**Kick-off: six-axis robot arm for hire**

Our customer rents robot arms by the week to machine shops that load machine tools and stack boxes. Each unit meets a new site and often a new operator every month. It gets knocked, run into its limits and set up in a hurry. We plan 250 arms a year.

What it has to do:
- Carry 15 kg, gripper included, with the centre of gravity up to 80 mm ahead of the tool face and on its centre line.
- Bring the centre of the wrist at least 1,300 mm out from the swivel axis.
- Swivel through at least 300°, at 150°/s or more.
- Return to a taught point within ±0.1 mm.
- Stay put when the power fails.
- Survive a full-speed run into its end stops. Anything that does suffer must be cheap to renew.
- Weigh no more than 120 kg, so that two people with a small hoist can place it.

What it has to fit:
- Tools to ISO 9409-1-50-4-M6.
- The customer's steel pedestals, with four M12 bolts on a 320 mm square.
- A control cabinet that supplies 48 V DC at up to 3 kW, plus 24 V and data.
- Shops at 5 to 40 °C with coolant mist and chips: IP54.

The customer's depot fitters must be able to do routine adjustment with the arm standing and complete, covers apart.

The arm without its cabinet should cost us no more than €15,000 to make. We are a machining shop with an assembly bay. Only one of our milling machines takes pieces longer than 600 mm, and it is usually full. Any special tooling has to earn itself back within 1,000 arms.

## Design

I begin at the tool and work back. The flange sits 75 mm from the wrist centre and the load another 80 mm out, so the pitch axis holds 15 × 9.81 × 0.155 = 23 N m. With the wrist bent, the roll axis sees the same. For reach I choose 130 mm from swivel to shoulder, an upper arm of 615 and a forearm of 740. At the elbow the load asks for 15 × 9.81 × 0.895 = 132 N m. An estimated 12 kg of forearm at 0.55 m adds 65, so the elbow must hold about 197 N m.

**Keeping the heavy drives off the arm**

The obvious layout puts a motor and gearbox at each joint. A gearbox of the size I need weighs 6.6 kg, and at the elbow it would load the shoulder with 6.6 × 9.81 × 0.615 = 40 N m before it lifts anything. Hollow precision gears in every joint would be tidier, but they would strain the €15,000. So both large gearboxes sit in the turret, on one line 132 mm below the shoulder, and work through linkages. The price is twelve link bearings, each a possible source of play.

The elbow's linkage is a parallelogram. A 234 mm crank lifts a rocker on the shoulder shaft by two short links, and two 615 mm rods carry that motion to the forearm's tail. The shoulder then only lifts what hangs at the elbow: about 32 kg × 9.81 × 0.615 = 193 N m, plus roughly 45 for the upper arm and rods.

The shoulder has a 260 mm crank and a coupler that pushes a 430 mm lever on the arm. With a 2.5:1 belt and an 80:1 gearbox, a 2.4 N m motor gives 2.4 × 200 × 0.87 = 418 N m at the crank. The linkage raises that by 1.19 at full forward lean, to about 495 N m. Upright it gives 1.67, but there the arm moves at only 72°/s instead of 100. I accept the slower middle, because the 495 N m far out is about twice what the load asks for there. The elbow has the same motor and belt with a 50:1 gearbox, for 260 N m.

A parallelogram loses its lever as it flattens, so the angle between the arms stays within 30° to 150°. The shoulder-to-wrist distance is then √(615² + 740² + 2 × 615 × 740 × cos 30°) = 1,309 mm, and the reach 1,439.

The hardest-worked pin is on the right short link, beside the driven crank, which carries nearly all of the elbow's load. With the forearm 62.5° below level, the lever is 234 × cos 62.5° = 108 mm, and the peak torque of 490 N m puts 4.5 kN on one bearing. I therefore specify full-complement bearings, good for 5 kN static.

**Swivel, with the cables in the middle**

A hollow gearbox on the swivel axis would be simple but dear. I stand an ordinary 20:1 gearbox at the back of the table and let its 22-tooth pinion walk round a fixed 90-tooth pulley on a belt. That makes 81.8:1, or 175 N m. The motor's 4000 rpm would allow 293°/s; I run it at 180. The crossed roller bearing has a 90 mm bore, and three supply cables rise through it in a fixed post.

Six axes need only two motor sizes. The large one serves swivel, shoulder and elbow, the small one the wrist. Roll and flange have 45.5:1 gearboxes in line (26 N m). Pitch has a belt and a flat 20:1 gearbox in the fork (28 N m). I build the motors from bought stators, rotors, brakes and sensors in our own turned housings.

**Plates, tube and two castings**

Base and turret are full of hollows, seats and cable ways, so they are sand cast in A356. A die would not pay at 250 a year, and a welded build would take many fitted pieces. The casting needs draft and about 3 mm of stock on machined faces.

The turret's cheeks are 26 mm plates of 6061, 210 mm apart. At about 592 mm they stay off the long machine. The upper arm is two 12 mm plates joined by walls; a cast arm would need a large cored pattern and still have to be bored. Laser-cut plate has its shoulder and elbow seats bored in one holding. The two arm plates and two rods are the only pieces that need boring on the long machine. They make 1,000 a year, and whether it has the hours must still be worked out.

I split the forearm into a milled carrier, a drawn tube of 76 by 70 mm and a built-up fork. At the tube's root about 175 N m acts on a section modulus of 12,100 mm³, which is 14 MPa; a swivel crash asks far more, as worked out below. The cranks that carry drive torque are 7075 or 42CrMo4, and their splined hubs are slit and clamped so that reversal finds no play.

The seven outer covers are moulded ABS. Their posts and recessed screw seats would be slow to make otherwise. They are my largest tooling expense.

**Built to be crashed**

I estimate 60 kg m² about the swivel at full reach. At 180°/s that is ½ × 60 × 3.14² ≈ 300 J. A steel block under the table slides 16 mm against a polyurethane buffer, so the peak is 2 × 300 / 0.016 = 37.5 kN. It lands on a steel lug that drops into a pocket in the base and can be renewed. At 185 mm from the axis it slows the arm by 37,500 × 0.185 / 60 = 116 rad/s². Load and forearm then bend the tube's root with about 3,000 N m, or 250 MPa, which is about the yield of 6061-T6. On the shoulder, the crank webs meet sleeved pins in the cheeks. On the elbow, the cranks meet sleeves and the carrier meets a pad. Closed sleeves would come off only with the arm apart, so these are cut open in front: a new one, 8 mm wide, goes from behind into the 13 mm gap beside the rocker, snaps on and is glued.

**Cables and assembly**

A fuse block in the drum splits the 48 V bus between six driver boards placed near their motors. The three cables that run outside the arm have plugs at both ends, so a torn one is a quick swap. In the forearm the harness winds four times round the roll shaft as a flat band, which lets it follow ±170°.

The base is built first, with its bearing and slack belt, and then the turret. The swivel drive is lowered into the belt loop from above. The upper arm is built on the bench, where its taper rollers are shimmed, then slid into the left cheek and closed by the right. Gearboxes go in from outside, and the rest of the forearm last. Two jack screws and four lock screws beside the swivel motor set its belt. The shoulder and elbow belts lie behind six cover screws a side.

**Where it stands against the brief**

Not yet in the model that follows: stops within reach at swivel, roll and pitch, a thicker forearm tube or a longer stroke at the swivel's stop, and lifting eyes. All three hold up its release.

- Payload: met for holding. Pitch 23 of 28 N m, roll 23 of 26, elbow 197 of 260, shoulder about 240 of 495. Roll is the tightest, so fast cycles with a bent wrist are to be tested.
- Reach: met, 1,439 mm for 1,300.
- Swivel: met, 340° at 180°/s for 300° at 150°/s.
- Repeatability: to be tested. Each joint has an 18-bit ring on its output side; one count is 0.036 mm at 1,514 mm.
- Power failure: met for an arm at rest; a stop from full speed is to be tested. Spring-applied brakes hold 59 N m or more at the wrist joints, 438 at the elbow and 1,190 at the shoulder.
- Crash: not shown. The forearm tube needs a thicker wall, or the swivel's stop a longer stroke. Only the swivel's is worked out, and the flange has none; the others need their sums before release, and every stop is to be tested. Cheap renewal is missed at swivel, roll and pitch: the pieces cost little, but the turret has to be lifted to reach block and lug, and the arm taken apart for the stop pins of roll and pitch. The swivel's stop must move to where it can be reached with the turret on, and both pins must come out from outside; the base may have to grow for it.
- Mass: met. I budgeted 99 kg and the pieces come nearer 105, of 120 allowed. Placing it by hoist is missed until it has lifting eyes.
- Tool face and pedestal: met, with four M6 on a 50 mm circle round a 31.5 mm recess, and four 13.5 mm holes on a 320 mm square.
- Supply: met at 48 V, open at 24 V. All six motors at full rating give 3 × 1,000 + 3 × 270 = 3,810 W and would take about 4 kW, so the controller holds their sum to 3 kW; moves that ask for more run slower. Whether the cabinet also gives the 6.3 A needed at 24 V has to be asked of the customer.
- IP54 and temperature: to be tested, as is the covers' ABS in coolant mist, which can crack it.
- Adjustment: met, with covers off; for the swivel's belt only a small hatch in the base comes off, to feel its tension.
- Cost and tooling payback: not costed. Before release the parts list must be priced against €15,000, and moulds and patterns against their savings over 1,000 arms. Two motor sizes, catalogue gearboxes, cut plate and sand castings serve the cost. Keeping moulds to the covers serves the payback.

Weak spots remain. Replacing the swivel belt means lifting the turret. If the elbow had the 5 N m brake of the other large motors and it fell at the low end of travel, 625 N m could put 5.8 kN on that 5 kN link bearing. The elbow's brake therefore has 3.5 N m: 3.5 × 125 = 438 N m puts about 4 kN there and still holds over twice the load, but it stops the arm more slowly, so it goes on the test list. As the shoulder goes from 65° to 85°, the controller raises the elbow's lower limit from −35° to 0°, to keep hood and crank apart. There is no lifting eye; the arm is slung round its shoulder. It could slip or tip there, so rated lifting eyes must go on the cheeks, and a folded pose that hangs level has to be worked out and tested.

design.py (build123d, millimetres) builds the pieces and their assembly, and ends with product, the parts list, where each made piece names the folder of its shop programs. Its other words: bodies: what moves as one, the first standing still; joins: how the copies of a body hold; joints: a tree, each at 0 in the pose drawn; loops: pins that close a linkage; couples: gears, screws, belts and cables; cables: drawn only; order: each copy with the way it comes from, and how far; show: about six seconds of the product at work; stands: false if it is held, hung or bolted down; mounted: what a wall, door or bench holds; yearly: how many are made in a year; spec: the ratings, loads, sizes and flows of such a product; drives: what moves each axis; tools: tool points with their payload; tolerances: datums, sizes and fits that matter, by piece. Part 1 of 6:

FILE: design.py
"""Six-axis industrial robot arm; shoulder and elbow are driven from the turret through four-bar linkages."""
import functools
import math

from build123d import *


# Sizes in the arm's plane are (forward, up); a _W size is a distance from that plane to either side.
# ---- Axes and pose
SHOULDER = (130, 628)
DRIVE = (130, 496)  # common line of the shoulder and elbow gearboxes
UPPER_ARM, FOREARM, HAND = 615, 740, 75
LEAN, DIP = 2.7, 27.5  # the upper arm leans forward, the forearm dips
TAIL = 234  # carrier tail, rocker and elbow crank
CRANK = 260  # shoulder crank
COUPLER, LEVER, LEVER_ANGLE = 435, 430, 245  # coupler, and the upper arm's lever that it pushes
TIE_R, TIE_ANGLE = 80, -38

# ---- Threads: pitch, tap drill, clearance hole, head across, hexagon key
THREAD = {2.5: (0.45, 2.05, 2.9, 4.5, 2), 3: (0.5, 2.5, 3.4, 5.5, 2.5), 4: (0.7, 3.3, 4.5, 7, 3), 5: (0.8, 4.2, 5.5, 8.5, 4),
          6: (1, 5, 6.6, 10, 5), 8: (1.25, 6.8, 9, 13, 6), 10: (1.5, 8.5, 11, 16, 8)}
SLIP, TIGHT, DRIVEN = 0.04, 0.02, 0.06  # a sliding fit's play; the interference of a seated press fit, and of one that holds by itself
JOURNAL = 0.008  # over a pressed bearing's bore; a pressed outer ring sits in P7, with retaining compound
PILOT_PLAY = 0.25  # at the swivel bearing, which is centred with a dial before its screws are tightened
GASKET, SQUEEZED = 1, 0.8  # silicone sheet under a lid, free and fitted
CORNER_R, ROOT_R, RECESS_R = 2, 0.8, 0.4  # a moulding's inside corners: between walls, at the roots of posts and ribs, round the floors of recesses

# ---- Bearings and seals: bore, outside, width
LINK_BEARING, ROCKER_BEARING, ELBOW_BEARING, WEB_BEARING = (20, 37, 9), (30, 42, 7), (30, 47, 9), (40, 62, 12)
ROLL_BEARING, PITCH_BEARING = (35, 55, 14), (25, 42, 9)
SHOULDER_BEARING, FLANGE_BEARING, SWIVEL_BEARING = (30, 55, 17), (30, 55, 10), (90, 210, 25)
SHOULDER_SEAL, INNER_SEAL, ROLL_SEAL, FLANGE_SEAL = (38, 55, 7), (36, 47, 5), (45, 55, 5), (36, 47, 5)
ROLL_NUT, FLANGE_NUT = (35, 52, 8, 44), (30, 45, 7, 38)  # DIN 981: thread, outside, width, bearing face
NUT_PITCH, NUT_RELIEF = 1.5, (2.4, 2.5)  # the relief behind their threads: under the thread's diameter, and width
SWIVEL_RING, ARM_RING, WRIST_RING = (44, 58, 5), (36, 46, 4), (28, 45, 5)  # magnetic encoder rings
READER, READER_GAP = (22, 24, 7), 0.5
READER_HOLES = [(16, -8), (16, 8)]

# ---- Belts: pitch, width, belt teeth, teeth of the driving and the driven pulley
SWIVEL_BELT, MAIN_BELT, PITCH_BELT = (8, 30, 100, 22, 90), (5, 15, 133, 24, 60), (3, 9, 188, 20, 50)
TOOTH = {8: (0.69, 3.4, 2.6), 5: (0.57, 2.1, 1.55), 3: (0.38, 1.25, 0.92)}  # HTD: pitch line over the tips, groove depth and radius
RING_GROOVE = (3.63, 2.64, 6.6, 1.08)  # ISO 13050 H8M from 90 teeth: depth, bottom radius, flank angle, tip radius
# With the odd half in the wrist's ratio, rotor sensor and ring together tell the flange's two turns apart.
SWIVEL_RATIO, MAIN_RATIO, WRIST_RATIO, PITCH_RATIO = 20, {"shoulder": 80, "elbow": 50}, 45.5, 20  # gearboxes
SHOULDER_SPLINE, ELBOW_SPLINE, ROLL_SPLINE = (40, 2, 18), (32, 2, 14), (14, 1, 12)  # DIN 5480, 7H/7h: diameter, module, teeth; the flanks are drawn straight
# Each hub is slit, and its pinch screw closes it on the 30 degree flanks: screw, its length, its distance from the axis, its seat from the slit
SHOULDER_PINCH, ELBOW_PINCH, ROLL_PINCH, SLIT = (10, 30, 28, 14), (8, 20, 22, 9.5), (4, 10, 10, 4.5), 2

# ---- Motors, from the flange's face backward
MAIN_MOTOR = dict(od=98, square=104, corner=10, flange=8, mount=43, bolt=6, stator=85, gap=63, stack=23, coil=5.5, bore=51, bearing=(15, 32, 9),
                  wall=48, brake=(83.5, 17), brake_pcd=76, length=89, screw=3, pcd=91.5, shaft=14, out=30, lead=7, side_lead=79.5, pilot=(80, 40), wave=(0.25, 2.5), keyed=True)
WRIST_MOTOR = dict(od=60, square=60, corner=4, flange=6, mount=25, bolt=3, stator=50, gap=34, stack=22, coil=5, bore=26, bearing=(8, 19, 6),
                   wall=42, brake=(48, 14), brake_pcd=42, length=76, screw=2.5, pcd=55, shaft=7, out=35, lead=4.5, cap_lead=15, pilot=(30, 14), wave=(0.2, 1.5))
MOTOR_PILOT, PILOT_FIT = 2.5, 0.02  # the ring on the flange's face that centres a motor on its gearbox: height and play
MOTOR_SPIGOT, MOTOR_CAP, CAP_SPIGOT, BELT_SLOT, LEAD_ANGLE, LEAD_HOLE = 2, 3, 1, 2, 45, 10
WAVE_ROOM, SENSOR_D, MAGNET, MAGNET_SEAT = 1, 20, (4, 2.5), 1  # the wave washer's fitted height; the rotor sensor, its magnet and the magnet's recess
KEY, KEY_SEAT, KEY_HUB, KEY_START = (5, 25), 3, 2.3, 2.5  # DIN 6885 A: square and length; depth in shaft and hub; from the motor's face

# ---- Base
FOOT_R, FOOT_SQUARE, FOOT_T, FOOT_BOLT, FOOT_DOWEL, FOOT_SPOT = 205, 362, 11, 160, 138, 1.5
RING_R, RING_IN, RING_TOP = 196, 190, 52
BASE_FLOOR, PEDESTAL, PULLEY_PILOT, POST_BOSS = 14, 18, 160, 34
LEDGE_R = 117.5  # the pedestal stands out under the swivel belt, which lies on it until it is tensioned
STOCK = 3  # on the castings' machined faces
BEARING_Z, OUTER_PCD, INNER_PCD, SWIVEL_SCREWS = 27, 187, 112, 12
TUBE_POST, POST_CABLES = (44, 36, 14, 80), [(8, y) for y in (-7.5, 0, 7.5)]  # cable post: outside, bore, foot, top; the cables in it
FLOOR_STRIP, FLOOR_STRIP_SEAT = (-255, 24, 52, 2), 2.2  # closes the cable way from below: both ends, width, sheet
FLOOR_STRIP_HOLES = [(x, y) for x in (-214, -138, -62, 12) for y in (-21, 21)]
BOX_X, BOX_HALF, BOX_TOP, SOCKET_Z, SOCKET_D = -258, 28, 48, 24, 25  # connector box at the back
HATCH, HATCH_Z = (86, 34, 3), 32
HATCH_HOLES = [*[(y, z) for y in (-35, 35) for z in (-10, 10)], (0, 10)]
HATCH_OPENING = (16, -4)  # to feel the belt's tension: diameter, and height from the hatch's middle
STOP_LUG, STOP_BUFFER = (183, 32, 28), (30, 50, 25)  # the steel lug: inner face, width, height
LUG_WINGS, LUG_BOSS, LUG_SCREWS, LUG_GRIP = (-214, -204, 64), (-220, 88), [(-204, -9), (-204, 9)], 21.5  # its wings' two faces and span; the base's boss: back, width
STOP_CRADLE, STOP_POCKET = (120, 179, 204, 36), (126, 166, 32)  # under the table: inner face, outer radius, width, height; both walls, depth
STOP_BLOCK, STOP_TIP, STOP_SOLE, STOP_STROKE = (178, 24), (188, 16), (90, 5), 16  # outer end and width of each; the sole's length and thickness
STOP_RELIEF = 0.3  # over and under the block's nose
STOP_DOWELS, STOP_SCREWS, STOP_GRIP = [(141, -77), (141, 77)], [(x, way * y) for x, y in ((127, 93), (143, 95)) for way in (-1, 1)], 17

# ---- Turret
TABLE_R, TABLE_Z, TABLE_TOP = 201, 55, 66
DRUM_R, DRUM_WALL, DRUM_SIDE, DRUM_BACK, DRUM_TOP, LID_T = 131, 9, 16, -92, 166, 5
PAD_Z, HUB_Z, HUB_D = 68, 70, 134  # seats of the swivel gearbox and of the bearing's screws
SWIVEL_BOX, SWIVEL_NOSE = (90, 52, 35), 80  # swivel gearbox: square, height, screw square; its round nose
SLIDE, SLIDE_TRAVEL = (-45, 50, 144, 12), (-1, 4)  # the plate that carries it, from its axis: both ends, width, thickness; how far it tightens and slackens the belt
SLIDE_SCREWS, SLIDE_EARS, JACK_Y = [(x, y) for x in (-18, 28) for y in (-62, 62)], (32, 172), 79  # lock screws and jack screws, all beside the motor
SLIDE_WASHER, DRUM_DRAFT = (8.4, 16, 1.6), 1.1  # ISO 7089
PINION_Z, PINION_FACE, PINION_LEAD = 16.5, 34, 2.5
TABLE_PLUG = (0, -172)
TURRET_DRAINS = [(x, y) for x in (-59, 59) for y in (-59, 59)]  # the casting is also held by them
LID_HOLES = [(x, y) for x in (-70, 62) for y in (-96, 96)]
LID_PORT, FEED_W = 16, 90  # the feeds rise between the cheeks and the struts, whose pin caps sweep out to 79.5
LID_CABLES = {"right": (-8, -FEED_W), "left": (-8, FEED_W), "swivel": (-62, 56), "wrist": (16, -FEED_W)}
FEED_WAY = (-24, 32, 100.5, 35)  # room for them in the side walls: both ends, reach, depth
FUSE_BLOCK, FUSE_AT, FUSE_HOLES = (36, 72, 32), (-62, -8), [(0, -24), (0, 24)]  # under the lid
LID_BOARD_X = 52
CHEEK_W, CHEEK_T, CHEEK_R, CHEEK_FOOT, LUG_R = 105, 26, 114, 85, 30
CHEEK_BOLTS = [(x, z) for x in (-50, 50) for z in (92, 142)]
CHEEK_DOWELS = [(-66, 117), (66, 117)]
CHEEK_CABLE, CHEEK_PORT = (6, 224), (36, 8, 42)  # the grommet's place; its hole, the wall there, and the room behind it in which the cables bend
CHEEK_CORES = [(-8, -3), (-1, 10), (7, -3)]  # in it: feed, motor lead, wrist feed
SUPPLY_CABLE, FEED, MAIN_LEAD, WRIST_FEED, OUTER_CABLE, HARNESS, WRIST_LEAD, RIBBON = 6.5, 11, 8, 8, 7, 5.5, 4.5, 1.5  # diameters of the cables
CRANK_STOP, CRANK_STOP_R, CRANK_BUFFER = (20, 45), 92, (20, 36, 21)  # pin and sleeve that a crank web meets 1.5 degrees past the shoulder's range
FORWARD_STOP, BACK_STOP = 134, 3  # their bearings from the drive line
COVER_TILT, COVER_R, COVER_SIDE, COVER_FACE, COVER_BOSS_R, COVER_BOSS, COVER_WALL = 75, 111, 47, 75, 78, 100, 3.2
COVER_SCREW_R, COVER_SEAT = 99, 56
COVER_SEAL, COVER_GROOVE, COVER_LAND = 4, 2.7, 1  # square foam cord under the cover's rim; outside it, clear of the cord, the rim bears on the cheek
GEARBOX = dict(pilot=120, body=132, flange=158, flange_t=10, length=40, pcd=145, screws=12, input=15)
MOTOR_W = 172  # face of the shoulder and elbow motors
OUTLET_X, OUTLET_Z, OUTLET, OUTLET_PITCH = 168, 26, (40, 42, 24), 20  # cable outlet on the right cover's back
SOCKET = 15
MAIN_BOARD, WRIST_BOARD, BOARD_T, BOARD_EDGE, BOARD_LIFT = (84, 110), (96, 52), 1.6, 4.5, 6
PLUG_PEGS = [*[(x, y) for x in (-44.9, 44.9) for y in (-15, -2.5)], (-44.9, 2.5), (-44.9, 15)]  # of the wrist board's sockets
MAIN_PEGS = {3: [(-24.5, 46.3), (-13.1, 46.3)], 1.7: [(x, 51.9) for x in (12, 17, 23, 28)]}  # of the main board's, by their diameters

# ---- Linkages
LINK_R, LINK_T, LINK_HOLE, BAR_R = 21, 10, 32, 22
PIN_COLLAR, CAP_D, CAP_T, SHORT_SPACER, LONG_SPACER = 24, 31, 3.5, 4, 10
SHAFT_D, SHAFT_CAP = 30, (36, 6)
WEB_W, WEB_T, WEB_R, TIE_BOSS_R, TIE_D, TIE_END = 76, 26, 38, 28, 34, 95
TIE_HEX, HEX_PRESS = 26, 0.03  # the tie shaft's ends, across flats
TIE_MARK = (4, 4, -30)  # hole for the zeroing pin: diameter, depth, place along the shaft
BOOMERANG_W, BOOMERANG_BEND = 45, (126, -2, 32)
BAR_W, BAR_END, INNER_BAR_W, INNER_BAR_START = 56, 215, 46, 130
COUPLER_BOLTS, COUPLER_DOWELS, COUPLER_WEB = (138, 202), (160, 180), (122, 222, 30)
ELBOW_CRANK_W, ELBOW_HUB, ELBOW_CRANK_ROOT, ELBOW_CRANK_BEND = 32, (32, 30), (15, 9, 17.5), (78, -26, 17)  # hub: radius, length
SHORT_LINK_W, SHORT_LINK_T, SHORT_LINK_R, ROCKER_W, ROCKER_R, ROD_W = 6, 12, 23, 20, 29, 39
LINK_WASHER, SHOULDER_SHIM = (20, 28, 2), (30, 42, 0.5)  # DIN 988; the shim is chosen in steps of 0.05 to preload the taper rollers
ROCKER_PILLAR = (70, 0)
ELBOW_RING, ELBOW_PAD = (36, 50, 8), (12, 76, 10)  # buffers that the elbow cranks and the carrier meet just past the elbow's range
ELBOW_RING_CUT = 5  # the ring is cut away from so far in front of its centre; the cranks meet it behind
ELBOW_RANGE, CRANK_NEST = (-35, 85), 26  # and the radius of the cranks' nest for their buffer
DOUBLER, DOUBLER_T = 235, 3
CHANNEL, CHANNEL_AT, CHANNEL_TIP = (236, 34, 2), 322, 16  # channel between the rods: length, depth, sheet; its middle; its web's pointed ends
CHANNEL_ENDS, CHANNEL_HOLES, CHANNEL_ACCESS = [-130, 130], [-65, 0, 65], 8.5  # screws into the left and the right rod, and the hole across from each

# ---- Upper arm, from the shoulder
PLATE_W, PLATE_T, PLATE_TOP_R = 48, 12, 54
PLATE_FOOT = [(86, -35), (10, -72), (-52, -64), (-66, -40), (-64, 20), (-57, 250)]
FRONT_TILT = 2.8
FRONT_WALL, FRONT_SCREWS, FRONT_DOWEL = (100, 400, 14), (115, 199, 335, 388), 350
REAR_WALL, REAR_SCREWS, REAR_DOWEL = (158, 420, 12), (168, 235, 300, 400), 372
REAR_X = -55
HOOD_T, HOOD_BEND_R, HOOD_FACE, HOOD_FOOT, HOOD_STEP, HOOD_HALF, HOOD_NARROW = 3, 6, 408, 10, 282, 57, 46
HOOD_TOP, HOOD_NOSE, NOSE_HALF = (120, 26), (106, 20), 30  # slopes: length and angle
HOOD_STUDS = [(y, z) for y in (150, 270) for z in (-25, 25)]
PILLAR = (66, -6)
LEVER_TAIL, STRUT_T = (-255, -73), 6
LEVER_BOLTS = [(-50, 2), (-50, -42), (-16, -52), (22, -46)]
HOUSING_D, HOUSING_COLLAR, HOUSING_W, SHOULDER_BEARING_W = 64, 68, 81, 55
ARM_COVER_TILT, ARM_COVER, ARM_COVER_FACE, ARM_SKIRT, SHELL = 1.3, (59, 69, 357), 11, (13, 364), 2.5  # radii and span; skirt depth and length
ARM_PANEL, PANEL_DEEP = (94, -107, 14), 0.8  # sunk in the cover's face, round at its lower end: width, top, corners
ARM_COVER_SCREWS = [(0, -143), (-35, -211), (35, -211), (-56, -284), (56, -284), (-57, -348), (57, -348), (0, -412)]
ARM_CAP = (48, 92, 22)  # raised cap: radius, length below the elbow, height
ARM_CAP_SCREWS = [(0, 39), (-32, -72), (32, -72)]
ARM_SOCKET = (-22, -52)
PLUG_BLOCK, PLUG_BLOCK_Y, PLUG_PITCH = (62, 36, 24), -334, 24
PLUG_PLATE_SCREWS, PLUG_BLOCK_SCREWS = [(-27, -300), (27, -300)], [(-25, -330), (25, -330)]
CROSS_CABLE = (10, -108)
ROLL_BOARD_Y, BOARD_POCKET, POCKET_NECK = -217, (58, -284, -150), (32, -350)  # in the right plate, under its cover: width and ends
BOARD_DEEP, PIN_RELIEF = 8.5, 1.7
POCKET_CABLE, LEAD_PORT = (0, -312), 18  # the roll motor's lead comes through the pocket's floor, by a hole that passes its plug
SLACK_FOOT, SLACK_DOWN, SLACK_UP = -356, 16, -28  # the loop in which the roll drive's cables hang between the walls: its foot, and its legs from the arm's plane
ARM_SEAL = (91, -354.5, -30.5, 13.5)  # middle line of the foam cord round that pocket: width, ends, radius
ARM_CORD, ARM_RIB = 3, (2.7, 2.05)  # the cord's square; the width of the cover's rib on it, and the height left

# ---- Forearm, from the elbow
CARRIER_W, CARRIER_TOP, CARRIER_BOTTOM, CARRIER_FRONT = 38, 40, -37, 66
CARRIER_POCKET, POCKET_HALF, POCKET_R = (-204, -24), 30.1, 8.5
DRIVE_FLOOR, READER_SEAT = 30.5, 30  # from a wrist drive's axis; the floor stands clear of the gearbox, which its pilot alone centres
CARRIER_LID, CARRIER_SOCKET = (-147, 4, 60, 4), -59
LID_OPENING = (-135, -53, 38, 4.5)  # ends, width, corners
CARRIER_LID_HOLES = [(x, z) for x in (-142, -12) for z in (-24, 24)]
SOCKET_PLATE, SOCKET_PLATE_HOLES = (24, 48, 5), [(0, -17), (0, 17)]
CARRIER_PLUGS, HOUSING_PLUGS = [(-152, -12)], (-20, 0, 20)  # threads for a hose bracket, closed by screws
BELLY, BELLY_HOLES = (-210, -18, 3), [(x, z) for x in (-200, -112, -34) for z in (-34, 34)]
BELLY_BOOT = (-74, 10)  # where the roll drive's lead enters
WRIST_BOX, WRIST_BOX_HOLES = 44, [(x, y) for x in (-36, -15) for y in (-20, 20)]  # gearbox length and side threads
BOX_NECK, BOX_PILOT, BOX_GAP, BOX_SLOT = (43, 9), (32, 5), 0.3, 19  # its round front and its pilot; the gap to the bulkhead, and the slot there for its shaft
ROLL_BOX_X, FLANGE_BOX_X = -60, -14
CABLE_BAR, CABLE_BAR_HOLES = (-195, -185, 4.5), [(-190, 10), (-190, 25)]
STUB_FLANGE, STUB_HOLES = (64, 6), [(x, y) for x in (-12, 12) for y in (-22, 22)]
STUB_PILOT, STUB_DOWEL, DOWEL_SLOT_DEEP = (14, 3), (11, 0), 3.5  # centre and clock the encoder's cap
ROLL_HOUSING, ROLL_FLANGE_T, ROLL_HOLES = 62, 10, [(y, z) for y in (-31, 31) for z in (-31, 31)]
ROLL_REAR_X, ROLL_FRONT_X, ROLL_BORE, ROLL_RING_X, ROLL_CLAMP = -9, 70, 18, -39, 10  # the bearings' outer faces; the harness's way; the encoder ring; the clamp's length
COIL_X, COIL_ROOM, COIL_WAY = -25.5, (59, -32.5), (20.5, 13, -16.5, 12)  # the harness's spiral; its room's diameter and end; the way to it: side, width, end, floor
ROLL_WINDOW, WINDOW_SEAT, HARNESS_GRIP = 11, (14, 11.5), (-40, 10)  # where it enters the shaft; the bush's seat: diameter, and distance from the axis; the grip's middle and length
ROLL_STOP, ROLL_STOP_D, ROLL_COLLAR = (32.5, 171.5, 4), 6, 7  # stop pin: radius, swing to either side, depth of its groove
TUBE_D, TUBE_BORE, TUBE_START, FORK_START, SPIGOT = 76, 70, 84, 428, 56
TUBE_SCREWS, TUBE_SINK = (16, 42), 0.3  # under the tube, from either end
FORK_HALF, FORK_W, FORK_ROOT, PRONG_T, PRONG_THIN, PRONG_STEP = 47, 37, 562, 20, 8, 474
FORK_REAR_SCREWS, FORK_SCREWS = [(437, -40), (437, 40)], [(x, y) for x in (506, 552) for y in (-40, 40)]
FORK_DOWELS, FORK_CABLE = [(554, -18), (554, 18)], 455
PITCH_BOX = (58, 74, 6, 66)  # flat gearbox: body, flange, its thickness, screw circle
PITCH_FLANGE, PITCH_PILOT, PITCH_GRIP = 31.5, (20, 4), 14.5  # its output flange's screw circle; its pilot; the length that the screws pass
TRUNNION_DEEP, TRUNNION_FLOAT = 10, 0.5  # the gearbox holds the head along the axis, so the left bearing floats
TRUNNION_BORE, HEAD_CABLE_DEEP = 17, 20  # the harness passes here
PITCH_STOP, PITCH_STOP_D = (30, 123, 14.5), 8  # stop pin: radius, swing to either side, depth in the head
WRIST_COVER_R, WRIST_COVER_SPAN, WRIST_COVER_SIDE, WRIST_COVER_FACE, WRIST_BOSS = 49.5, 266, 8, 20, (36, 92, 13)
WRIST_COVER_SCREWS, WRIST_SEAT = [(-256, -41), (-256, 41), (42, 0)], 11
WRIST_GROOVE = ((35, 0), (48, 0), 4.8, 17)  # from the front screw into the boss: both ends, radius, floor
BELT_COVER_SCREWS, BELT_COVER_SEAT = [(-92, -27), (-92, 27)], 15  # on the right cover; 4 further out, beside the belt
PITCH_BOARD_X, PITCH_POCKET = -125, 7

# ---- Head, from the wrist centre
HEAD_W, HEAD_HALF, HEAD_BACK, HEAD_FRONT, HEAD_SPIGOT = 35, 47, -152, 36, 8
HEAD_LID_T, HEAD_LID_R, HEAD_LID_HOLES = 9, 50, [(x, z) for x in (-122, -76, -30, 22) for z in (-32.5, 32.5)]
TOOL_SOCKETS = [(21, -14), (21, 14)]
FLANGE_BOARD_X, HEAD_WALL, NOSE_GAP = -80, 30, 0.1  # the gap lets the nose clamp the bearing's split ring
NOSE_FRONT, NOSE_R, NOSE_CONE = 65, 35, (60, 42)
NOSE_LIP = (40, 61, 63)  # the seal stops on it, 3 behind the flange's shoulder: bore and both faces
NOSE_HOLES = [(y, z) for y in (-38, 38) for z in (-27, 27)]
FLANGE_D, FLANGE_T, FLANGE_PCD, FLANGE_RECESS = 63, 9, 50, (31.5, 10)  # ISO 9409-1-50-4-M6


# ---- Geometry that follows from the sizes
def polar(r, angle, about=(0, 0)):
    return about[0] + r * math.cos(math.radians(angle)), about[1] + r * math.sin(math.radians(angle))


def bearing_of(a, b):
    return math.degrees(math.atan2(b[1] - a[1], b[0] - a[0]))


def circle_of(pcd, count, start=0):
    return [polar(pcd / 2, start + 360 * k / count) for k in range(count)]


def corners(x, y):
    return [(-x, -y), (x, -y), (x, y), (-x, y)]


def pitch_radius(belt, which):
    return belt[0] * belt[3 + which] / (2 * math.pi)


def belt_span(belt):
    """Distance between the pulleys at which the belt is taut."""
    r1, r2, span = pitch_radius(belt, 0), pitch_radius(belt, 1), belt[0] * belt[2] / 3
    for _ in range(60):
        a = math.asin((r2 - r1) / span)
        span += (belt[0] * belt[2] - 2 * span * math.cos(a) - r1 * (math.pi - 2 * a) - r2 * (math.pi + 2 * a)) / 2
    return span


def board_holes(size):
    return corners(size[0] / 2 - BOARD_EDGE, size[1] / 2 - BOARD_EDGE)


SWIVEL_SPAN, MAIN_SPAN, PITCH_SPAN = belt_span(SWIVEL_BELT), belt_span(MAIN_BELT), belt_span(PITCH_BELT)
MOTOR_AXIS = polar(-MAIN_SPAN, COVER_TILT, DRIVE)
JACK_TIP = DRUM_BACK + (PAD_Z + SLIDE[3] / 2 - 2.4 - TABLE_TOP) * math.tan(math.radians(DRUM_DRAFT))
CHEEK_OUT = CHEEK_W + CHEEK_T
PLATE_OUT = PLATE_W + PLATE_T
PRONG_OUT = FORK_W + PRONG_T
COVER_SEAL_R = COVER_R - COVER_LAND - COVER_SEAL / 2
COVER_SCREWS = [(MAIN_SPAN + COVER_SCREW_R, 0), (-COVER_SCREW_R, 0), *[(x, y) for x in (22, MAIN_SPAN - 32) for y in (-COVER_SCREW_R, COVER_SCREW_R)]]
MAIN_BOARD_X = (MAIN_SPAN - GEARBOX["flange"] / 2 + MAIN_MOTOR["square"] / 2) / 2
GEARBOX_SCREWS = circle_of(GEARBOX["pcd"], GEARBOX["screws"], 15)
TIE = polar(TIE_R, TIE_ANGLE)
LEVER_FOOT = polar(LEVER, LEVER_ANGLE)
STRUT = math.dist(LEVER_TAIL, LEVER_FOOT)
SHORT_LINK = SHOULDER[1] - DRIVE[1]
FOOT_PIN = polar(LEVER, LEVER_ANGLE - LEAN, SHOULDER)
REACH = math.dist(DRIVE, FOOT_PIN)
CRANK_ANGLE = bearing_of(DRIVE, FOOT_PIN) + math.degrees(math.acos((CRANK ** 2 + REACH ** 2 - COUPLER ** 2) / (2 * CRANK * REACH)))
KNEE = polar(CRANK, CRANK_ANGLE, DRIVE)
ELBOW = polar(UPPER_ARM, 90 - LEAN, SHOULDER)
ROCKER_PIN, CRANK_PIN = polar(-TAIL, -DIP, SHOULDER), polar(-TAIL, -DIP, DRIVE)

# ---- Frames. In SIDE and those made from it, x and y lie in the arm's plane and z points to the robot's right.
FLOOR = Rot(0, 0, -90)
SIDE = Plane((0, 0, 0), x_dir=(0, -1, 0), z_dir=(-1, 0, 0)).location
FLIP = Rot(180, 0, 0)
ALONG_X, ALONG_Y, AGAINST_Y = Rot(0, 90, 0), Rot(-90, 0, 0), Rot(90, 0, 0)  # turn a piece's z that way


def frame(at, angle=0):
    return Pos(*at) * Rot(0, 0, angle)


ON_DRIVE_LINE = frame(MOTOR_AXIS, COVER_TILT)
ON_FRONT = frame(PLATE_FOOT[0], FRONT_TILT)
ON_ARM_COVER = frame((0, UPPER_ARM), ARM_COVER_TILT)
DRIVE_LINE = SIDE * ON_DRIVE_LINE
ARM = SIDE * frame(SHOULDER, -LEAN)
FRONT, ARM_SHELL = ARM * ON_FRONT, ARM * ON_ARM_COVER
SHOULDER_CRANK = SIDE * frame(DRIVE, CRANK_ANGLE)
COUPLER_LINE = SIDE * frame(KNEE, bearing_of(KNEE, FOOT_PIN))
ELBOW_CRANK = SIDE * frame(DRIVE, 180 - DIP)
ROCKER = SIDE * frame(SHOULDER, 180 - DIP)
LINK_LINE = SIDE * frame(CRANK_PIN, 90)
ROD_LINE = SIDE * frame(ROCKER_PIN, 90 - LEAN)
FORE = SIDE * frame(ELBOW, -DIP)
WRIST = FORE * Pos(FOREARM, 0, 0)
ON_READER = {"swivel": Pos(0, 0, HUB_Z) * Rot(0, 0, 15) * Pos(SWIVEL_RING[1] / 2 + READER_GAP, 0),
             "shoulder": Rot(0, 0, 70) * Pos(ARM_RING[1] / 2 + READER_GAP, 0),
             "elbow": frame((0, UPPER_ARM), -90) * Pos(ARM_RING[1] / 2 + READER_GAP, 0),
             "pitch": Rot(0, 0, 180) * Pos(WRIST_RING[1] / 2 + READER_GAP, 0)}


def moved(place, points):
    return [tuple((place * Pos(*p)).position)[:2] for p in points]


# ---- Features that many pieces share. Holes go down from the active locations.
UP, DOWN = (Align.CENTER, Align.CENTER, Align.MIN), (Align.CENTER, Align.CENTER, Align.MAX)


def bored(d, deep):
    Cylinder(d / 2, deep, align=DOWN, mode=Mode.SUBTRACT)


def tapped(d, deep):
    """A blind thread, with its tap drill two pitches deeper."""
    bored(d, deep)
    bored(THREAD[d][1], deep + 2 * THREAD[d][0])


def drilled(d, deep):
    """A blind hole that ends in the drill's point."""
    bored(d, deep)
    with Locations((0, 0, -deep)):
        Cone(0, d / 2, 0.3 * d, align=DOWN, mode=Mode.SUBTRACT)


def clear(d, deep):
    bored(THREAD[d][2], deep)


def countersunk(d, deep, sink=0):
    """For ISO 10642, its head so far under the face."""
    clear(d, deep)
    Cone(THREAD[d][2] / 2, 1.12 * d + sink, 1.12 * d + sink - THREAD[d][2] / 2, align=DOWN, mode=Mode.SUBTRACT)


def seat(d, deep, lead=0.5):
    """A bore that fits, with its lead-in."""
    bored(d, deep)
    Cone(d / 2, d / 2 + lead, lead, align=DOWN, mode=Mode.SUBTRACT)


def keyway(bore, width, depth, length):
    """A hub's keyway toward +x, DIN 6885."""
    Box(bore / 2 + depth, width, length, align=(Align.MIN, Align.CENTER, Align.MAX), mode=Mode.SUBTRACT)


def key_shape(r, start, mode=Mode.ADD):
    """A parallel key on the +x side of a shaft of that radius, or its seat."""
    with BuildSketch(Plane.YZ.offset(r - KEY_SEAT)) as outline:
        with Locations((0, start + KEY[1] / 2)):
            SlotOverall(KEY[1], KEY[0], rotation=90)
    extrude(outline.sketch, KEY[0], mode=mode)


def nut_thread(nut, face):
    """The turned outline of a lock nut's thread and its relief, before a bearing at z = face."""
    (d, _, width, _), (below, relief) = nut, NUT_RELIEF
    return [(d, face - width - 1), (d, face - 1), (d - below, face - 1), (d - below, face - 1 + relief)]


def spline_bore(spline):
    return spline[0] - 2 * spline[1]


def spline_tooth(spline, tip):
    """A tooth toward +x, out to that diameter."""
    d, module, teeth = spline
    middle = d / 2 - 0.55 * module
    foot, head = [(r, math.pi * middle / teeth / 2 - (r - middle) * math.tan(math.radians(30))) for r in (d / 2 - 1.25 * module, tip / 2)]
    return [(foot[0], -foot[1]), (head[0], -head[1]), head, foot]


def spline_teeth(place, spline, tip, length, mode):
    with BuildSketch(place) as teeth, PolarLocations(0, spline[2]):
        Polygon(*spline_tooth(spline, tip), align=None)
    extrude(teeth.sketch, -length, mode=mode)


def splined_shaft(place, spline, length):
    spline_teeth(place, spline, spline[0] - 0.2 * spline[1], length, Mode.ADD)


def spline_root(spline):
    return spline[0] - 2.2 * spline[1]


def splined_hub(place, spline, length):
    with Locations(place):
        seat(spline_bore(spline), length)
    spline_teeth(place, spline, spline[0], length, Mode.SUBTRACT)


def pinch_seat(place, pinch):
    """place: the middle of a hub that is slit toward -x; the screw's head lies toward +y."""
    return place * Pos(-pinch[2], pinch[3]) * ALONG_Y


def pinched(place, pinch, width):
    """Slits a hub of that width, and makes its pinch screw's hole, spot-faced at both ends."""
    (d, length, offset, level), head = pinch, pinch_seat(place, pinch)
    with Locations(place):
        Box(2 * offset, SLIT, width, align=(Align.MAX, Align.CENTER, Align.CENTER), mode=Mode.SUBTRACT)
    with Locations(head, head * top(-length) * FLIP):
        Cylinder(THREAD[d][3] / 2 + 0.25, length, align=UP, mode=Mode.SUBTRACT)
    with Locations(head):
        clear(d, level)
        bored(d, length)


def hexagon_hole(place, deep):
    """Takes the tie shaft."""
    with BuildSketch(place) as hole:
        RegularPolygon(TIE_HEX / 2, 6, major_radius=False)
    extrude(hole.sketch, -deep, mode=Mode.SUBTRACT)


def on(place, points):
    return Locations(*[place * Pos(*p) for p in points])


def top(z):
    return Pos(0, 0, z)


def under(z, points):
    """Places on a face that looks down."""
    return Locations(*[Pos(*p, z) * FLIP for p in points])


def facing_y(y, way, points):
    """Places (x, z) on a face at y that looks up (1) or down (-1) in the arm's plane."""
    return Locations(*[Pos(x, y, z) * (ALONG_Y if way > 0 else AGAINST_Y) for x, z in points])


def facing_x(x, way, points):
    """Places (y, z) on a face at x that looks forward (1) or back (-1)."""
    return Locations(*[Pos(x, y, z) * Rot(0, 90 * way, 0) for y, z in points])


def lobe(a, b):
    """Two circles (x, y, radius) and what lies between their tangents."""
    line, swing = bearing_of(a, b), math.degrees(math.acos((a[2] - b[2]) / math.dist(a[:2], b[:2])))
    for x, y, r in (a, b):
        with Locations((x, y)):
            Circle(r)
    Polygon(polar(a[2], line - swing, a), polar(b[2], line - swing, b), polar(b[2], line + swing, b), polar(a[2], line + swing, a), align=None)


def span(x0, x1, width, radius=0, y=0, mode=Mode.ADD):
    """A rectangle from x0 to x1."""
    with Locations(((x0 + x1) / 2, y)):
        RectangleRounded(x1 - x0, width, radius, mode=mode) if radius else Rectangle(x1 - x0, width, mode=mode)


def upright(width, y0, y1, radius, mode=Mode.ADD):
    """A rectangle from y0 to y1."""
    span(-width / 2, width / 2, y1 - y0, radius, (y0 + y1) / 2, mode)


def gasket(lid, opening):
    """Cut to the face on which a lid seats, less the opening that it closes"""
    with BuildPart() as sheet:
        extrude(lid.faces().sort_by(Axis.Z)[0], GASKET, dir=(0, 0, 1))
        extrude(opening, GASKET, mode=Mode.SUBTRACT)
    return sheet.part


def blend(sketch, radius):
    """Rounds the sharp corners of a sketch's outline."""
    edges = sketch.faces()[0].outer_wire().edges()

    def sharp(vertex):
        p = Vector(vertex)
        ways = [e.tangent_at(t) for e in edges for t in (0, 1) if (e.position_at(t) - p).length < 1e-4]
        return len(ways) == 2 and ways[0].cross(ways[1]).length > 0.02
    fillet([v for v in sketch.vertices() if sharp(v)], radius)


def broken(profile, edge=0.5):
    """A turned outline of (diameter, z) as (radius, z), its square outside corners chamfered."""
    points = [Vector(d / 2, z) for d, z in profile]
    turn = math.copysign(1, sum(a.cross(b).Z for a, b in zip(points, points[1:] + points[:1])))
    out = []
    for a, p, b in zip(points[-1:] + points, points, points[1:] + points[:1]):
        room = min((a - p).length, (b - p).length)
        square = abs((a - p).normalized().dot((b - p).normalized())) < 0.01
        if edge and p.X > 0 and square and turn * (p - a).cross(b - p).Z > 0 and room >= 2.4 * edge:
            out += [p + (a - p).normalized() * edge, p + (b - p).normalized() * edge]
        else:
            out.append(p)
    return [(p.X, p.Y) for p in (out if turn > 0 else out[::-1])]


def turned(profile, edge=0.5, mode=Mode.ADD):
    with BuildSketch(Plane.XZ) as half:
        Polygon(*broken(profile, edge), align=None)
    revolve(half.sketch, axis=Axis.Z, mode=mode)


def sleeve(bore, outside, length, edge=0.3):
    with BuildPart() as part:
        turned([(bore, 0), (outside, 0), (outside, length), (bore, length)], edge)
    return part.part


# ======== Base and turret
def base_core():
    """The cable's way from the connector box under the floor, with the core's print"""
    with BuildPart() as core:
        with BuildSketch(Plane.XY.offset(-STOCK)) as way:
            span(BOX_X + 12, 12, 26, 6)
        extrude(amount=BASE_FLOOR - 4 + STOCK, taper=3)
        with BuildSketch(Plane.XY.offset(-STOCK)) as box:
            span(BOX_X + 8, LUG_BOSS[0] - 1, 2 * BOX_HALF - 14, 5)
        extrude(amount=BOX_TOP - 7 + STOCK, taper=2)
        for foot in (way, box):
            extrude(foot.sketch, 20, dir=(0, 0, -1), taper=3)
    return core.part


def base_casting():
    """With stock on all that is machined."""
    floor, rim, pad = Plane.XY.offset(-STOCK), RING_TOP + STOCK, PEDESTAL + STOCK
    with BuildPart() as base:
        with BuildSketch(floor) as foot:
            Circle(FOOT_R)
            RectangleRounded(FOOT_SQUARE, FOOT_SQUARE, 14)
            blend(foot, 20)
        extrude(amount=FOOT_T + STOCK, taper=2)
        with BuildSketch(Plane.XZ) as half:
            Polygon(*broken([(0, 5), (2 * RING_R + 8, 5), (2 * RING_R + 8, FOOT_T), (2 * RING_R + 2, FOOT_T + 3), (2 * RING_R, rim), (2 * RING_IN + 2, rim),
                             (2 * RING_IN, BASE_FLOOR), (2 * LEDGE_R + 1, BASE_FLOOR), (2 * LEDGE_R - 1, pad), (PULLEY_PILOT + 8, pad), (PULLEY_PILOT + 6, PEDESTAL + 4),
                             (146, PEDESTAL + 4), (136, BASE_FLOOR), (70, BASE_FLOOR), (62, POST_BOSS), (0, POST_BOSS)], 0), align=None)
            fillet(half.vertices().filter_by(lambda v: abs(v.Y - BASE_FLOOR) < 0.01 and v.X < RING_R), 2.5)
        revolve(axis=Axis.Z)
        with BuildSketch(floor):  # connector box
            span(BOX_X - STOCK, -RING_IN - 2, 2 * BOX_HALF, 5)
        extrude(amount=BOX_TOP + STOCK, taper=1.5)
        with BuildSketch(Plane.XY.offset(FOOT_T - 1)):  # the hatch's seat
            span(RING_IN - 6, RING_R + 1 + STOCK, HATCH[0] + 6)
            Circle(RING_IN + 2, mode=Mode.SUBTRACT)
        extrude(amount=rim - FOOT_T + 1, taper=1.2)
        with BuildSketch(floor):  # takes the stop lug
            span(LUG_BOSS[0] - 1, -RING_IN + 10, LUG_BOSS[1] + 2, 6)
            Circle(RING_IN + 1, mode=Mode.SUBTRACT)
        extrude(amount=rim + STOCK, taper=1.2)
        add(base_core(), mode=Mode.SUBTRACT)
    return base.part


def lug_outline(play):
    """A T, whose wings hook behind the base's wall."""
    (face, width, _), (back, front, wings) = STOP_LUG, LUG_WINGS
    with BuildSketch() as outline:
        span(back + play, 5 - face, width - 2 * play)
        span(back + play, front - play, wings - 2 * play)
        fillet(outline.vertices().filter_by(lambda v: v.X < front + 1), 4.5)
        Circle(face, mode=Mode.SUBTRACT)
    return outline.sketch


def make_stop_lug():
    """Takes the 37.5 kN of a crash, at 280 MPa on its nose and 100 on the casting; it can be renewed"""
    with BuildPart() as lug:
        extrude(lug_outline(SLIP), -STOP_LUG[2])
        with on(top(0), LUG_SCREWS):
            clear(6, STOP_LUG[2])
            bored(11, STOP_LUG[2] - LUG_GRIP)
    return lug.part


def make_base():
    (rear, front, width, _), pilot = FLOOR_STRIP, PULLEY_PILOT - PILOT_PLAY
    with BuildPart() as base:
        add(base_casting())
        split(bisect_by=Plane.XY)
        split(bisect_by=Plane.XY.offset(RING_TOP), keep=Keep.BOTTOM)
        split(bisect_by=Plane.YZ.offset(BOX_X))
        turned([(pilot, PEDESTAL), (2 * LEDGE_R + 4, PEDESTAL), (2 * LEDGE_R + 4, PEDESTAL + 5), (pilot - 3, PEDESTAL + 5), (pilot, PEDESTAL + 3.5)], 0, Mode.SUBTRACT)
        with BuildSketch():
            span(rear - 0.4, front + 0.4, width + 0.8, 5.4)
        extrude(amount=FLOOR_STRIP_SEAT, mode=Mode.SUBTRACT)
        with under(FLOOR_STRIP_SEAT, FLOOR_STRIP_HOLES):
            tapped(3, 7)
        with Locations((RING_R + 1, 0, FOOT_T)):
            Box(10, 2 * HATCH[0], RING_TOP, align=(Align.MIN, Align.CENTER, Align.MIN), mode=Mode.SUBTRACT)
        extrude(top(RING_TOP) * lug_outline(0), -STOP_LUG[2], mode=Mode.SUBTRACT)
        with on(top(RING_TOP - STOP_LUG[2]), LUG_SCREWS):
            tapped(6, 10.5)
        with Locations(top(POST_BOSS)):
            seat(TUBE_POST[0], POST_BOSS - TUBE_POST[2])
            bored(TUBE_POST[1], POST_BOSS)
        with on(top(PEDESTAL), circle_of(OUTER_PCD, SWIVEL_SCREWS, 15)):
            bored(8, PEDESTAL)
        with on(top(FOOT_T), corners(FOOT_BOLT, FOOT_BOLT)):  # M12 floor bolts
            bored(13.5, FOOT_T)
            bored(24, FOOT_SPOT)
        with on(top(FOOT_T), corners(FOOT_BOLT, FOOT_DOWEL) + corners(FOOT_DOWEL, FOOT_BOLT)):
            bored(10, FOOT_T)
        with facing_x(BOX_X, -1, [(0, SOCKET_Z)]):
            bored(SOCKET_D, 12)
        with facing_x(RING_R + 1, 1, [(y, HATCH_Z + z) for y, z in HATCH_HOLES]):
            bored(4, 16)
        with facing_x(RING_R + 1, 1, [(0, HATCH_Z + HATCH_OPENING[1])]):
            bored(HATCH_OPENING[0], 16)
    return base.part


def make_hatch():
    with BuildPart() as hatch:
        with BuildSketch():
            RectangleRounded(HATCH[1], HATCH[0], 3)
        extrude(amount=HATCH[2])
        with on(top(HATCH[2]), [(-z, y) for y, z in HATCH_HOLES]):
            countersunk(4, HATCH[2])
    return hatch.part


def make_hatch_gasket():
    return gasket(make_hatch(), Pos(-HATCH_OPENING[1], 0) * Circle(HATCH_OPENING[0] / 2))


def make_floor_strip():
    rear, front, width, t = FLOOR_STRIP
    with BuildPart() as strip:
        with BuildSketch():
            span(rear, front, width, 5)
        extrude(amount=t)
        with on(top(t), FLOOR_STRIP_HOLES):
            countersunk(3, t)
    return strip.part


def make_stop_cradle():
    """Holds the stop block between two buffers, which take up the 300 J of a crash at full speed and reach"""
    (inner, outer, width, height), (near, far, deep) = STOP_CRADLE, STOP_POCKET
    with BuildPart() as cradle:
        with BuildSketch() as outline:
            span(inner, outer + 1, width)
            Circle(outer, mode=Mode.INTERSECT)
            blend(outline, 3)
        extrude(amount=-height)
        with BuildSketch():
            span(near, far, STOP_BLOCK[1] + 2 * STOP_BUFFER[1], 4.5)
        extrude(amount=-deep, mode=Mode.SUBTRACT)
        with BuildSketch():
            span(far - 1, outer + 1, STOP_BLOCK[1] + 2 * STOP_STROKE)
        extrude(amount=STOP_SOLE[1] - STOP_RELIEF - deep, mode=Mode.SUBTRACT)
        with under(-height, STOP_SCREWS):
            clear(6, height)
            bored(11, height - STOP_GRIP)
        with on(top(0), STOP_DOWELS):
            bored(20, height)
    return cradle.part


def make_stop_block():
    """Its tip meets the base's lug 2.5 degrees past either end of the swivel's range; its sole slides in the cradle"""
    (near, far, deep), (length, t) = STOP_POCKET, STOP_SOLE
    with BuildPart() as block:
        with BuildSketch(Plane.XY.offset(-deep)):
            span(near + 0.1, far - 0.1, length, 3)
        extrude(amount=t)
        with BuildSketch(Plane.XY.offset(t - deep)) as nose:
            span(near + 0.1, STOP_BLOCK[0], STOP_BLOCK[1])
            span(far, STOP_TIP[0], STOP_TIP[1])
            fillet(nose.vertices().filter_by(lambda v: v.X == STOP_BLOCK[0] and abs(v.Y) < STOP_TIP[1] / 2 + 0.1), 3.5)
        extrude(amount=deep - t - STOP_RELIEF)
    return block.part


def make_cable_post():
    outside, bore, foot, head = TUBE_POST
    with BuildPart() as post:
        turned([(bore, 0), (outside + DRIVEN, 0), (outside + DRIVEN, 22), (outside - SLIP, 23), (outside - SLIP, head - foot), (bore, head - foot)], 0.8)
    return post.part


def grooves(pitch, teeth, length):
    """HTD grooves round a pulley, down from z = length."""
    over, deep, r = TOOTH[pitch]
    with on(top(length), circle_of(teeth * pitch / math.pi - 2 * (over + deep - r), teeth)):
        bored(2 * r, length)


def make_fixed_pulley():
    """HTD 8M ring that also centres the main bearing"""
    height, shelf = SWIVEL_BELT[1] + 3, BEARING_Z - PEDESTAL
    outside, (deep, r, flank, tip) = 2 * (pitch_radius(SWIVEL_BELT, 1) - TOOTH[8][0]), RING_GROOVE
    with BuildSketch() as groove:
        lobe((0, 0, r), (deep, 0, r + deep * math.sin(math.radians(flank))))
    with BuildPart() as pulley:
        with BuildSketch() as teeth:
            Circle(outside / 2)
            with PolarLocations(outside / 2 - deep + r, SWIVEL_BELT[4]):
                add(groove.sketch, mode=Mode.SUBTRACT)
            fillet(teeth.vertices().filter_by(lambda v: math.hypot(v.X, v.Y) > outside / 2 - 0.01), tip)
        extrude(amount=height)
        with Locations((0, 0, height)):
            seat(SWIVEL_BEARING[1] + PILOT_PLAY, height - shelf)
        with under(0, [(0, 0)]):
            seat(PULLEY_PILOT, height, 1.5)
        with on(top(shelf), circle_of(OUTER_PCD, SWIVEL_SCREWS, 15)):
            clear(8, shelf)
    return pulley.part


def drum_outline(inset, side):
    with BuildSketch() as outline:
        Circle(DRUM_R - inset)
        span(DRUM_BACK + inset, DRUM_R + 1, 2 * side, mode=Mode.INTERSECT)
        blend(outline, 8)
    return outline.sketch


def turret_casting():
    """With stock on all that is machined."""
    track, rim, pilot = TABLE_Z - STOCK, DRUM_TOP + STOCK, RING_TOP - 4 - STOCK
    with BuildPart() as turret:
        turned([(0, pilot), (SWIVEL_BEARING[0] + 6, pilot), (SWIVEL_BEARING[0] + 8, RING_TOP - STOCK), (HUB_D - 2, RING_TOP - STOCK), (HUB_D + 4, TABLE_Z),
                (2 * RING_IN + 2, TABLE_Z), (2 * RING_IN + 4, track), (2 * TABLE_R - 1, track), (2 * TABLE_R, TABLE_Z),
                (2 * TABLE_R - 1, TABLE_TOP - 1), (2 * TABLE_R - 3, TABLE_TOP), (0, TABLE_TOP)], 0)
        extrude(top(TABLE_TOP) * drum_outline(0, CHEEK_W + 4), rim - TABLE_TOP, taper=DRUM_DRAFT)
        extrude(top(rim) * drum_outline(DRUM_WALL, CHEEK_W - DRUM_SIDE), TABLE_TOP - rim, taper=1.5, mode=Mode.SUBTRACT)
        fillet(turret.edges().filter_by(lambda e: abs(e.center().Z - TABLE_TOP) < 0.01 and e.center().length < 160), 2.5)
        with Locations((0, 0, TABLE_TOP)):
            Cone(74, 66, HUB_Z - TABLE_TOP + STOCK, align=UP)
        with BuildSketch(Plane.XY.offset(TABLE_TOP)) as pad:  # seat of the swivel drive's slide
            span(-TABLE_R, SLIDE[1] - SWIVEL_SPAN - 6, SLIDE[2])
            Circle(TABLE_R - 4, mode=Mode.INTERSECT)
            blend(pad, 8)
        extrude(amount=PAD_Z - TABLE_TOP + STOCK, taper=3)
        with BuildSketch(Plane.XY.offset(TABLE_Z)) as pad:  # seat of the stop's cradle
            span(STOP_CRADLE[0] - 3, RING_IN, STOP_CRADLE[2] + 6)
            Circle(STOP_CRADLE[1] + 3, mode=Mode.INTERSECT)
            blend(pad, 5)
        extrude(pad.sketch, TABLE_Z - RING_TOP + STOCK, dir=(0, 0, -1), taper=3)
    return turret.part


def feed_ways():
    """Hollows in the drum's side walls, where the feeds rise"""
    rear, front, reach, _ = FEED_WAY
    with BuildSketch() as ways:
        span(rear, front, 2 * reach, 10.5)
    return ways.sketch

def make_turret():
    pilot = SWIVEL_BEARING[0] - SLIP
    with BuildPart() as turret:
        add(turret_casting())
        split(bisect_by=Plane.XY.offset(DRUM_TOP), keep=Keep.BOTTOM)
        turned([(0, 0), (3 * TABLE_R, 0), (3 * TABLE_R, TABLE_Z), (2 * RING_IN, TABLE_Z), (2 * RING_IN, RING_TOP), (pilot, RING_TOP), (pilot, RING_TOP - 3.5),
                (pilot - 1, RING_TOP - 4), (0, RING_TOP - 4)], 0, Mode.SUBTRACT)
        with on(top(TABLE_TOP), TURRET_DRAINS):
            clear(6, TABLE_TOP)
        with Locations((0, CHEEK_W + 10, TABLE_TOP), (0, -CHEEK_W - 10, TABLE_TOP)):  # the cheeks' seats
            Box(2 * DRUM_R, 20, DRUM_TOP, align=UP, mode=Mode.SUBTRACT)
        with Locations(top(HUB_Z)):
            Cylinder(74, 2 * STOCK, align=UP, mode=Mode.SUBTRACT)
        with BuildSketch(Plane.XY.offset(PAD_Z)):
            span(-TABLE_R, SLIDE[1] - SWIVEL_SPAN, SLIDE[2] + 2)
        extrude(amount=2 * STOCK, mode=Mode.SUBTRACT)
        with Locations((0, 0, HUB_Z)):
            bored(TUBE_POST[0] + 4, HUB_Z)
            with Locations(*circle_of(INNER_PCD, SWIVEL_SCREWS)):
                clear(8, HUB_Z)
                bored(14, 8.5)
        with on(ON_READER["swivel"], READER_HOLES):
            tapped(3, 7)
        with Locations((-SWIVEL_SPAN, 0, PAD_Z)):
            bored(72, PAD_Z)  # the belt's loop is seen, and spread, through it
            with Locations(*SLIDE_SCREWS):
                bored(8, PAD_Z)
        extrude(top(DRUM_TOP) * feed_ways(), -FEED_WAY[3], mode=Mode.SUBTRACT)
        with under(RING_TOP, STOP_DOWELS):
            bored(20, 10.5)
        with under(RING_TOP, STOP_SCREWS):
            tapped(6, 10)
        with on(top(TABLE_TOP), [TABLE_PLUG]):  # takes the zeroing gauge
            countersunk(4, 2.5)
            bored(4, TABLE_TOP - RING_TOP)
        with on(top(DRUM_TOP), LID_HOLES):
            tapped(4, 10)
        for way in (1, -1):
            with facing_y(way * CHEEK_W, way, CHEEK_BOLTS):
                bored(10, DRUM_SIDE + 5)
            with facing_y(way * CHEEK_W, way, CHEEK_DOWELS):
                drilled(8, 12)
    return turret.part


def make_swivel_slide():
    """Its two jack screws bear on the drum's back; they and the lock screws are reached with the robot complete"""
    (rear, front, width, t), (low, high) = SLIDE, SLIDE_TRAVEL
    with BuildPart() as slide:
        with BuildSketch() as outline:
            span(rear, front, width)
            span(SLIDE_EARS[0], front, SLIDE_EARS[1])
            with Locations((SWIVEL_SPAN, 0)):
                Circle(TABLE_R - 3, mode=Mode.INTERSECT)
            blend(outline, 4.5)
            with Locations(*[(x - (low + high) / 2, y) for x, y in SLIDE_SCREWS]):
                SlotCenterToCenter(high - low, THREAD[8][2], mode=Mode.SUBTRACT)
        extrude(amount=t)
        with Locations(top(t)):
            seat(SWIVEL_NOSE, t)
        with under(0, corners(SWIVEL_BOX[2], SWIVEL_BOX[2])):
            countersunk(6, t, 0.3)
        with facing_x(front, 1, [(y, t / 2) for y in (-JACK_Y, JACK_Y)]):
            bored(6, front - SLIDE_EARS[0])
    return slide.part


def make_drum_lid():
    with BuildPart() as lid:
        extrude(drum_outline(2, CHEEK_W - 0.5), LID_T)
        with on(top(LID_T), LID_HOLES + moved(Pos(*FUSE_AT), FUSE_HOLES)):
            countersunk(4, LID_T)
        with on(top(LID_T), LID_CABLES.values()):
            bored(LID_PORT, LID_T)
        with on(top(LID_T) * frame((LID_BOARD_X, 0), 90), board_holes(MAIN_BOARD)):
            bored(3, LID_T)
    return lid.part


def make_drum_gasket():
    return gasket(make_drum_lid(), drum_outline(DRUM_WALL, CHEEK_W - DRUM_SIDE) + feed_ways())


def cover_seal_outline():
    with BuildSketch() as outline:
        for way, mode in ((1, Mode.ADD), (-1, Mode.SUBTRACT)):
            with Locations((MAIN_SPAN / 2, 0)):
                SlotCenterToCenter(MAIN_SPAN, 2 * COVER_SEAL_R + way * COVER_SEAL, mode=mode)
    return outline.sketch


CRANK_STOPS = {1: [polar(CRANK_STOP_R, a, DRIVE) for a in (FORWARD_STOP, BACK_STOP)], -1: [polar(CRANK_STOP_R, FORWARD_STOP, DRIVE)]}  # right and left


def cheek_plate(stops):
    with BuildPart() as cheek:
        with BuildSketch() as outline:
            lobe((*MOTOR_AXIS, CHEEK_R), (*DRIVE, CHEEK_R))
            lobe((DRIVE[0] - 8, DRIVE[1] + 22, 84), (*SHOULDER, LUG_R))
            Polygon((-CHEEK_FOOT, TABLE_TOP + 0.5), (CHEEK_FOOT, TABLE_TOP + 0.5), (CHEEK_FOOT, 190), (0, 290), (-36, 290), (-CHEEK_FOOT, 190), align=None)
            fillet(outline.vertices().filter_by(lambda v: abs(v.X - CHEEK_FOOT) < 0.01 and v.Y > 100), 20)
            fillet(outline.vertices().filter_by(lambda v: v.Y > DRIVE[1] + 50 and abs(math.dist((v.X, v.Y), DRIVE) - CHEEK_R) < 0.01), 60)
            fillet(outline.vertices().filter_by(lambda v: v.X < -30 and 150 < v.Y < 300 and (v.Y < 191 or v.Y > 262) and v.Y < 285), 30)
        extrude(amount=CHEEK_T)
        outer, line = top(CHEEK_T), top(CHEEK_T) * ON_DRIVE_LINE
        extrude(line * cover_seal_outline(), -COVER_GROOVE, mode=Mode.SUBTRACT)
        with on(outer, [SHOULDER]):
            seat(SHAFT_D, CHEEK_T)
        with on(outer, [DRIVE]):
            seat(GEARBOX["pilot"], CHEEK_T)
        with on(line * Pos(MAIN_SPAN, 0), GEARBOX_SCREWS):
            tapped(6, 17)
        with on(line, [(0, 0)]):
            bored(MAIN_MOTOR["od"] + 2 * BELT_SLOT + 2, CHEEK_T)
        with on(line, corners(MAIN_MOTOR["mount"], MAIN_MOTOR["mount"])):
            tapped(6, 16)
        with on(line * Pos(MAIN_BOARD_X, 0), board_holes(MAIN_BOARD)):
            tapped(3, 10)
        with on(line, COVER_SCREWS):
            tapped(5, 16)
        with on(outer, CHEEK_BOLTS):
            clear(10, CHEEK_T)
            bored(18, 11)
        with under(0, [CHEEK_CABLE]):
            bored(CHEEK_PORT[0], CHEEK_T)
            bored(CHEEK_PORT[2], CHEEK_T - CHEEK_PORT[1])
        with on(outer, CHEEK_DOWELS):
            bored(8, CHEEK_T)
        with under(0, stops):
            seat(CRANK_STOP[0], CRANK_STOP[1] / 2)
    return cheek.part


def make_right_cheek():
    return cheek_plate(CRANK_STOPS[1])


def make_left_cheek():
    return mirror(cheek_plate(CRANK_STOPS[-1]), Plane.XY)


def cover_of(outer, hollow, dents):
    """A moulded cover: its outside, less the room under it, less what is sunk into it."""
    with BuildPart() as cover:
        add(outer)
        add(hollow, mode=Mode.SUBTRACT)
        add(dents, mode=Mode.SUBTRACT)
    return cover.part


def sloped(builder, rise, run):
    """Carries the top face on upward, leaning in by run."""
    extrude(builder.faces().filter_by(Plane.XY).sort_by(Axis.Z)[-1], rise, taper=math.degrees(math.atan2(run, rise)))


def edges_at(builder, *levels):
    """The edges that lie flat at these heights."""
    return builder.edges().filter_by(lambda e: any(all(abs(e.position_at(t).Z - z) < 0.01 for t in (0, 0.3, 0.6)) for z in levels))


def boss_root(builder, level):
    return builder.faces().filter_by(Plane.XY).sort_by(lambda f: abs(f.center().Z - level))[0].inner_wires().edges()


def round_roots(builder):
    """Where the posts just made meet the wall."""
    fillet(builder.edges(Select.NEW).filter_by(lambda e: e.position_at(0.5).Z > 0.01), ROOT_R)


def sunk_panel(outline):
    with BuildPart(mode=Mode.PRIVATE) as panel:
        extrude(outline, -PANEL_DEEP, taper=20)
        fillet(panel.edges().group_by(Axis.Z)[0], RECESS_R)
    return panel.part


def notch(start, end, radius, level, mode=Mode.ADD):
    """A round-ended channel in a moulding, open upward from a level."""
    with BuildSketch(top(level)) as floor:
        with Locations(frame([(a + b) / 2 for a, b in zip(start, end)], bearing_of(start, end))):
            SlotCenterToCenter(math.dist(start, end), 2 * radius)
    extrude(floor.sketch, 24, taper=-2, mode=mode)


def turret_cover_body(wall, boss):
    side, face, brow = COVER_SIDE - wall / 3, COVER_FACE - wall, COVER_FACE + 17 - wall * 0.4
    with BuildPart() as body:
        with BuildSketch():
            lobe((0, 0, COVER_R - wall), (MAIN_SPAN, 0, COVER_R - wall))
        extrude(amount=side, taper=1.5)
        sloped(body, face - side, 23 - wall * 0.55)
        if wall:
            fillet(edges_at(body, side, face), CORNER_R)
        if boss:
            with Locations((MAIN_SPAN, 0, face)):
                Cone(COVER_BOSS_R - wall, COVER_BOSS_R - wall - 2, brow - face, align=UP)
            fillet(boss_root(body, face), CORNER_R + wall)
            sloped(body, COVER_BOSS - wall - brow, 7 - wall * 0.5)
            if wall:
                fillet(edges_at(body, brow, COVER_BOSS - wall), CORNER_R)
    return body.part


@functools.cache
def turret_cover_solids(right):
    with BuildPart() as hollow:
        add(turret_cover_body(COVER_WALL, right))
        with on(top(0), COVER_SCREWS):
            Cone(4.9, 5.5, COVER_SEAT, align=UP, mode=Mode.SUBTRACT)
        round_roots(hollow)
        with on(top(COVER_SEAT - COVER_WALL), COVER_SCREWS):
            Cone(7.5, 8, 20, align=UP, mode=Mode.SUBTRACT)
        round_roots(hollow)
    with BuildPart() as dents:
        with on(top(COVER_SEAT), COVER_SCREWS):
            Cone(5, 5.6, 20, align=UP)
        fillet(edges_at(dents, COVER_SEAT), RECESS_R)
        with on(top(0), COVER_SCREWS):
            Cone(3, 3.5, COVER_SEAT, align=UP)
    return turret_cover_body(0, right), hollow.part, dents.part


ON_OUTLET = Pos(OUTLET_X, COVER_R, 0) * Rot(1.5, 0, 0) * Pos(0, 0, OUTLET_Z) * ALONG_Y
OUTLET_HOLES = [(-14, -14), (-14, 14)]


def make_left_turret_cover():
    return cover_of(*turret_cover_solids(False))


def make_right_turret_cover():
    with BuildPart() as cover:
        add(cover_of(*turret_cover_solids(True)))
        with on(ON_OUTLET, [(-4, 0)]):
            bored(18, COVER_WALL + 1)
        with on(ON_OUTLET, OUTLET_HOLES):
            clear(3, COVER_WALL + 1)
    return cover.part


def make_cable_outlet():
    length, width, height = OUTLET
    with BuildPart() as outlet:
        Box(length, width, height, align=UP)
        chamfer(outlet.edges().group_by(Axis.Z)[-1], 2)
        with BuildSketch():
            span(-9, 11, width - 5, 4.5)
            with Locations((-4, 0)):
                Circle(10)
        extrude(amount=height - 3, mode=Mode.SUBTRACT)
        with facing_x(length / 2, 1, [(y, height / 2) for y in (-OUTLET_PITCH / 2, OUTLET_PITCH / 2)]):
            bored(SOCKET, 14)
        with under(0, OUTLET_HOLES):
            tapped(3, 8.5)
    return outlet.part
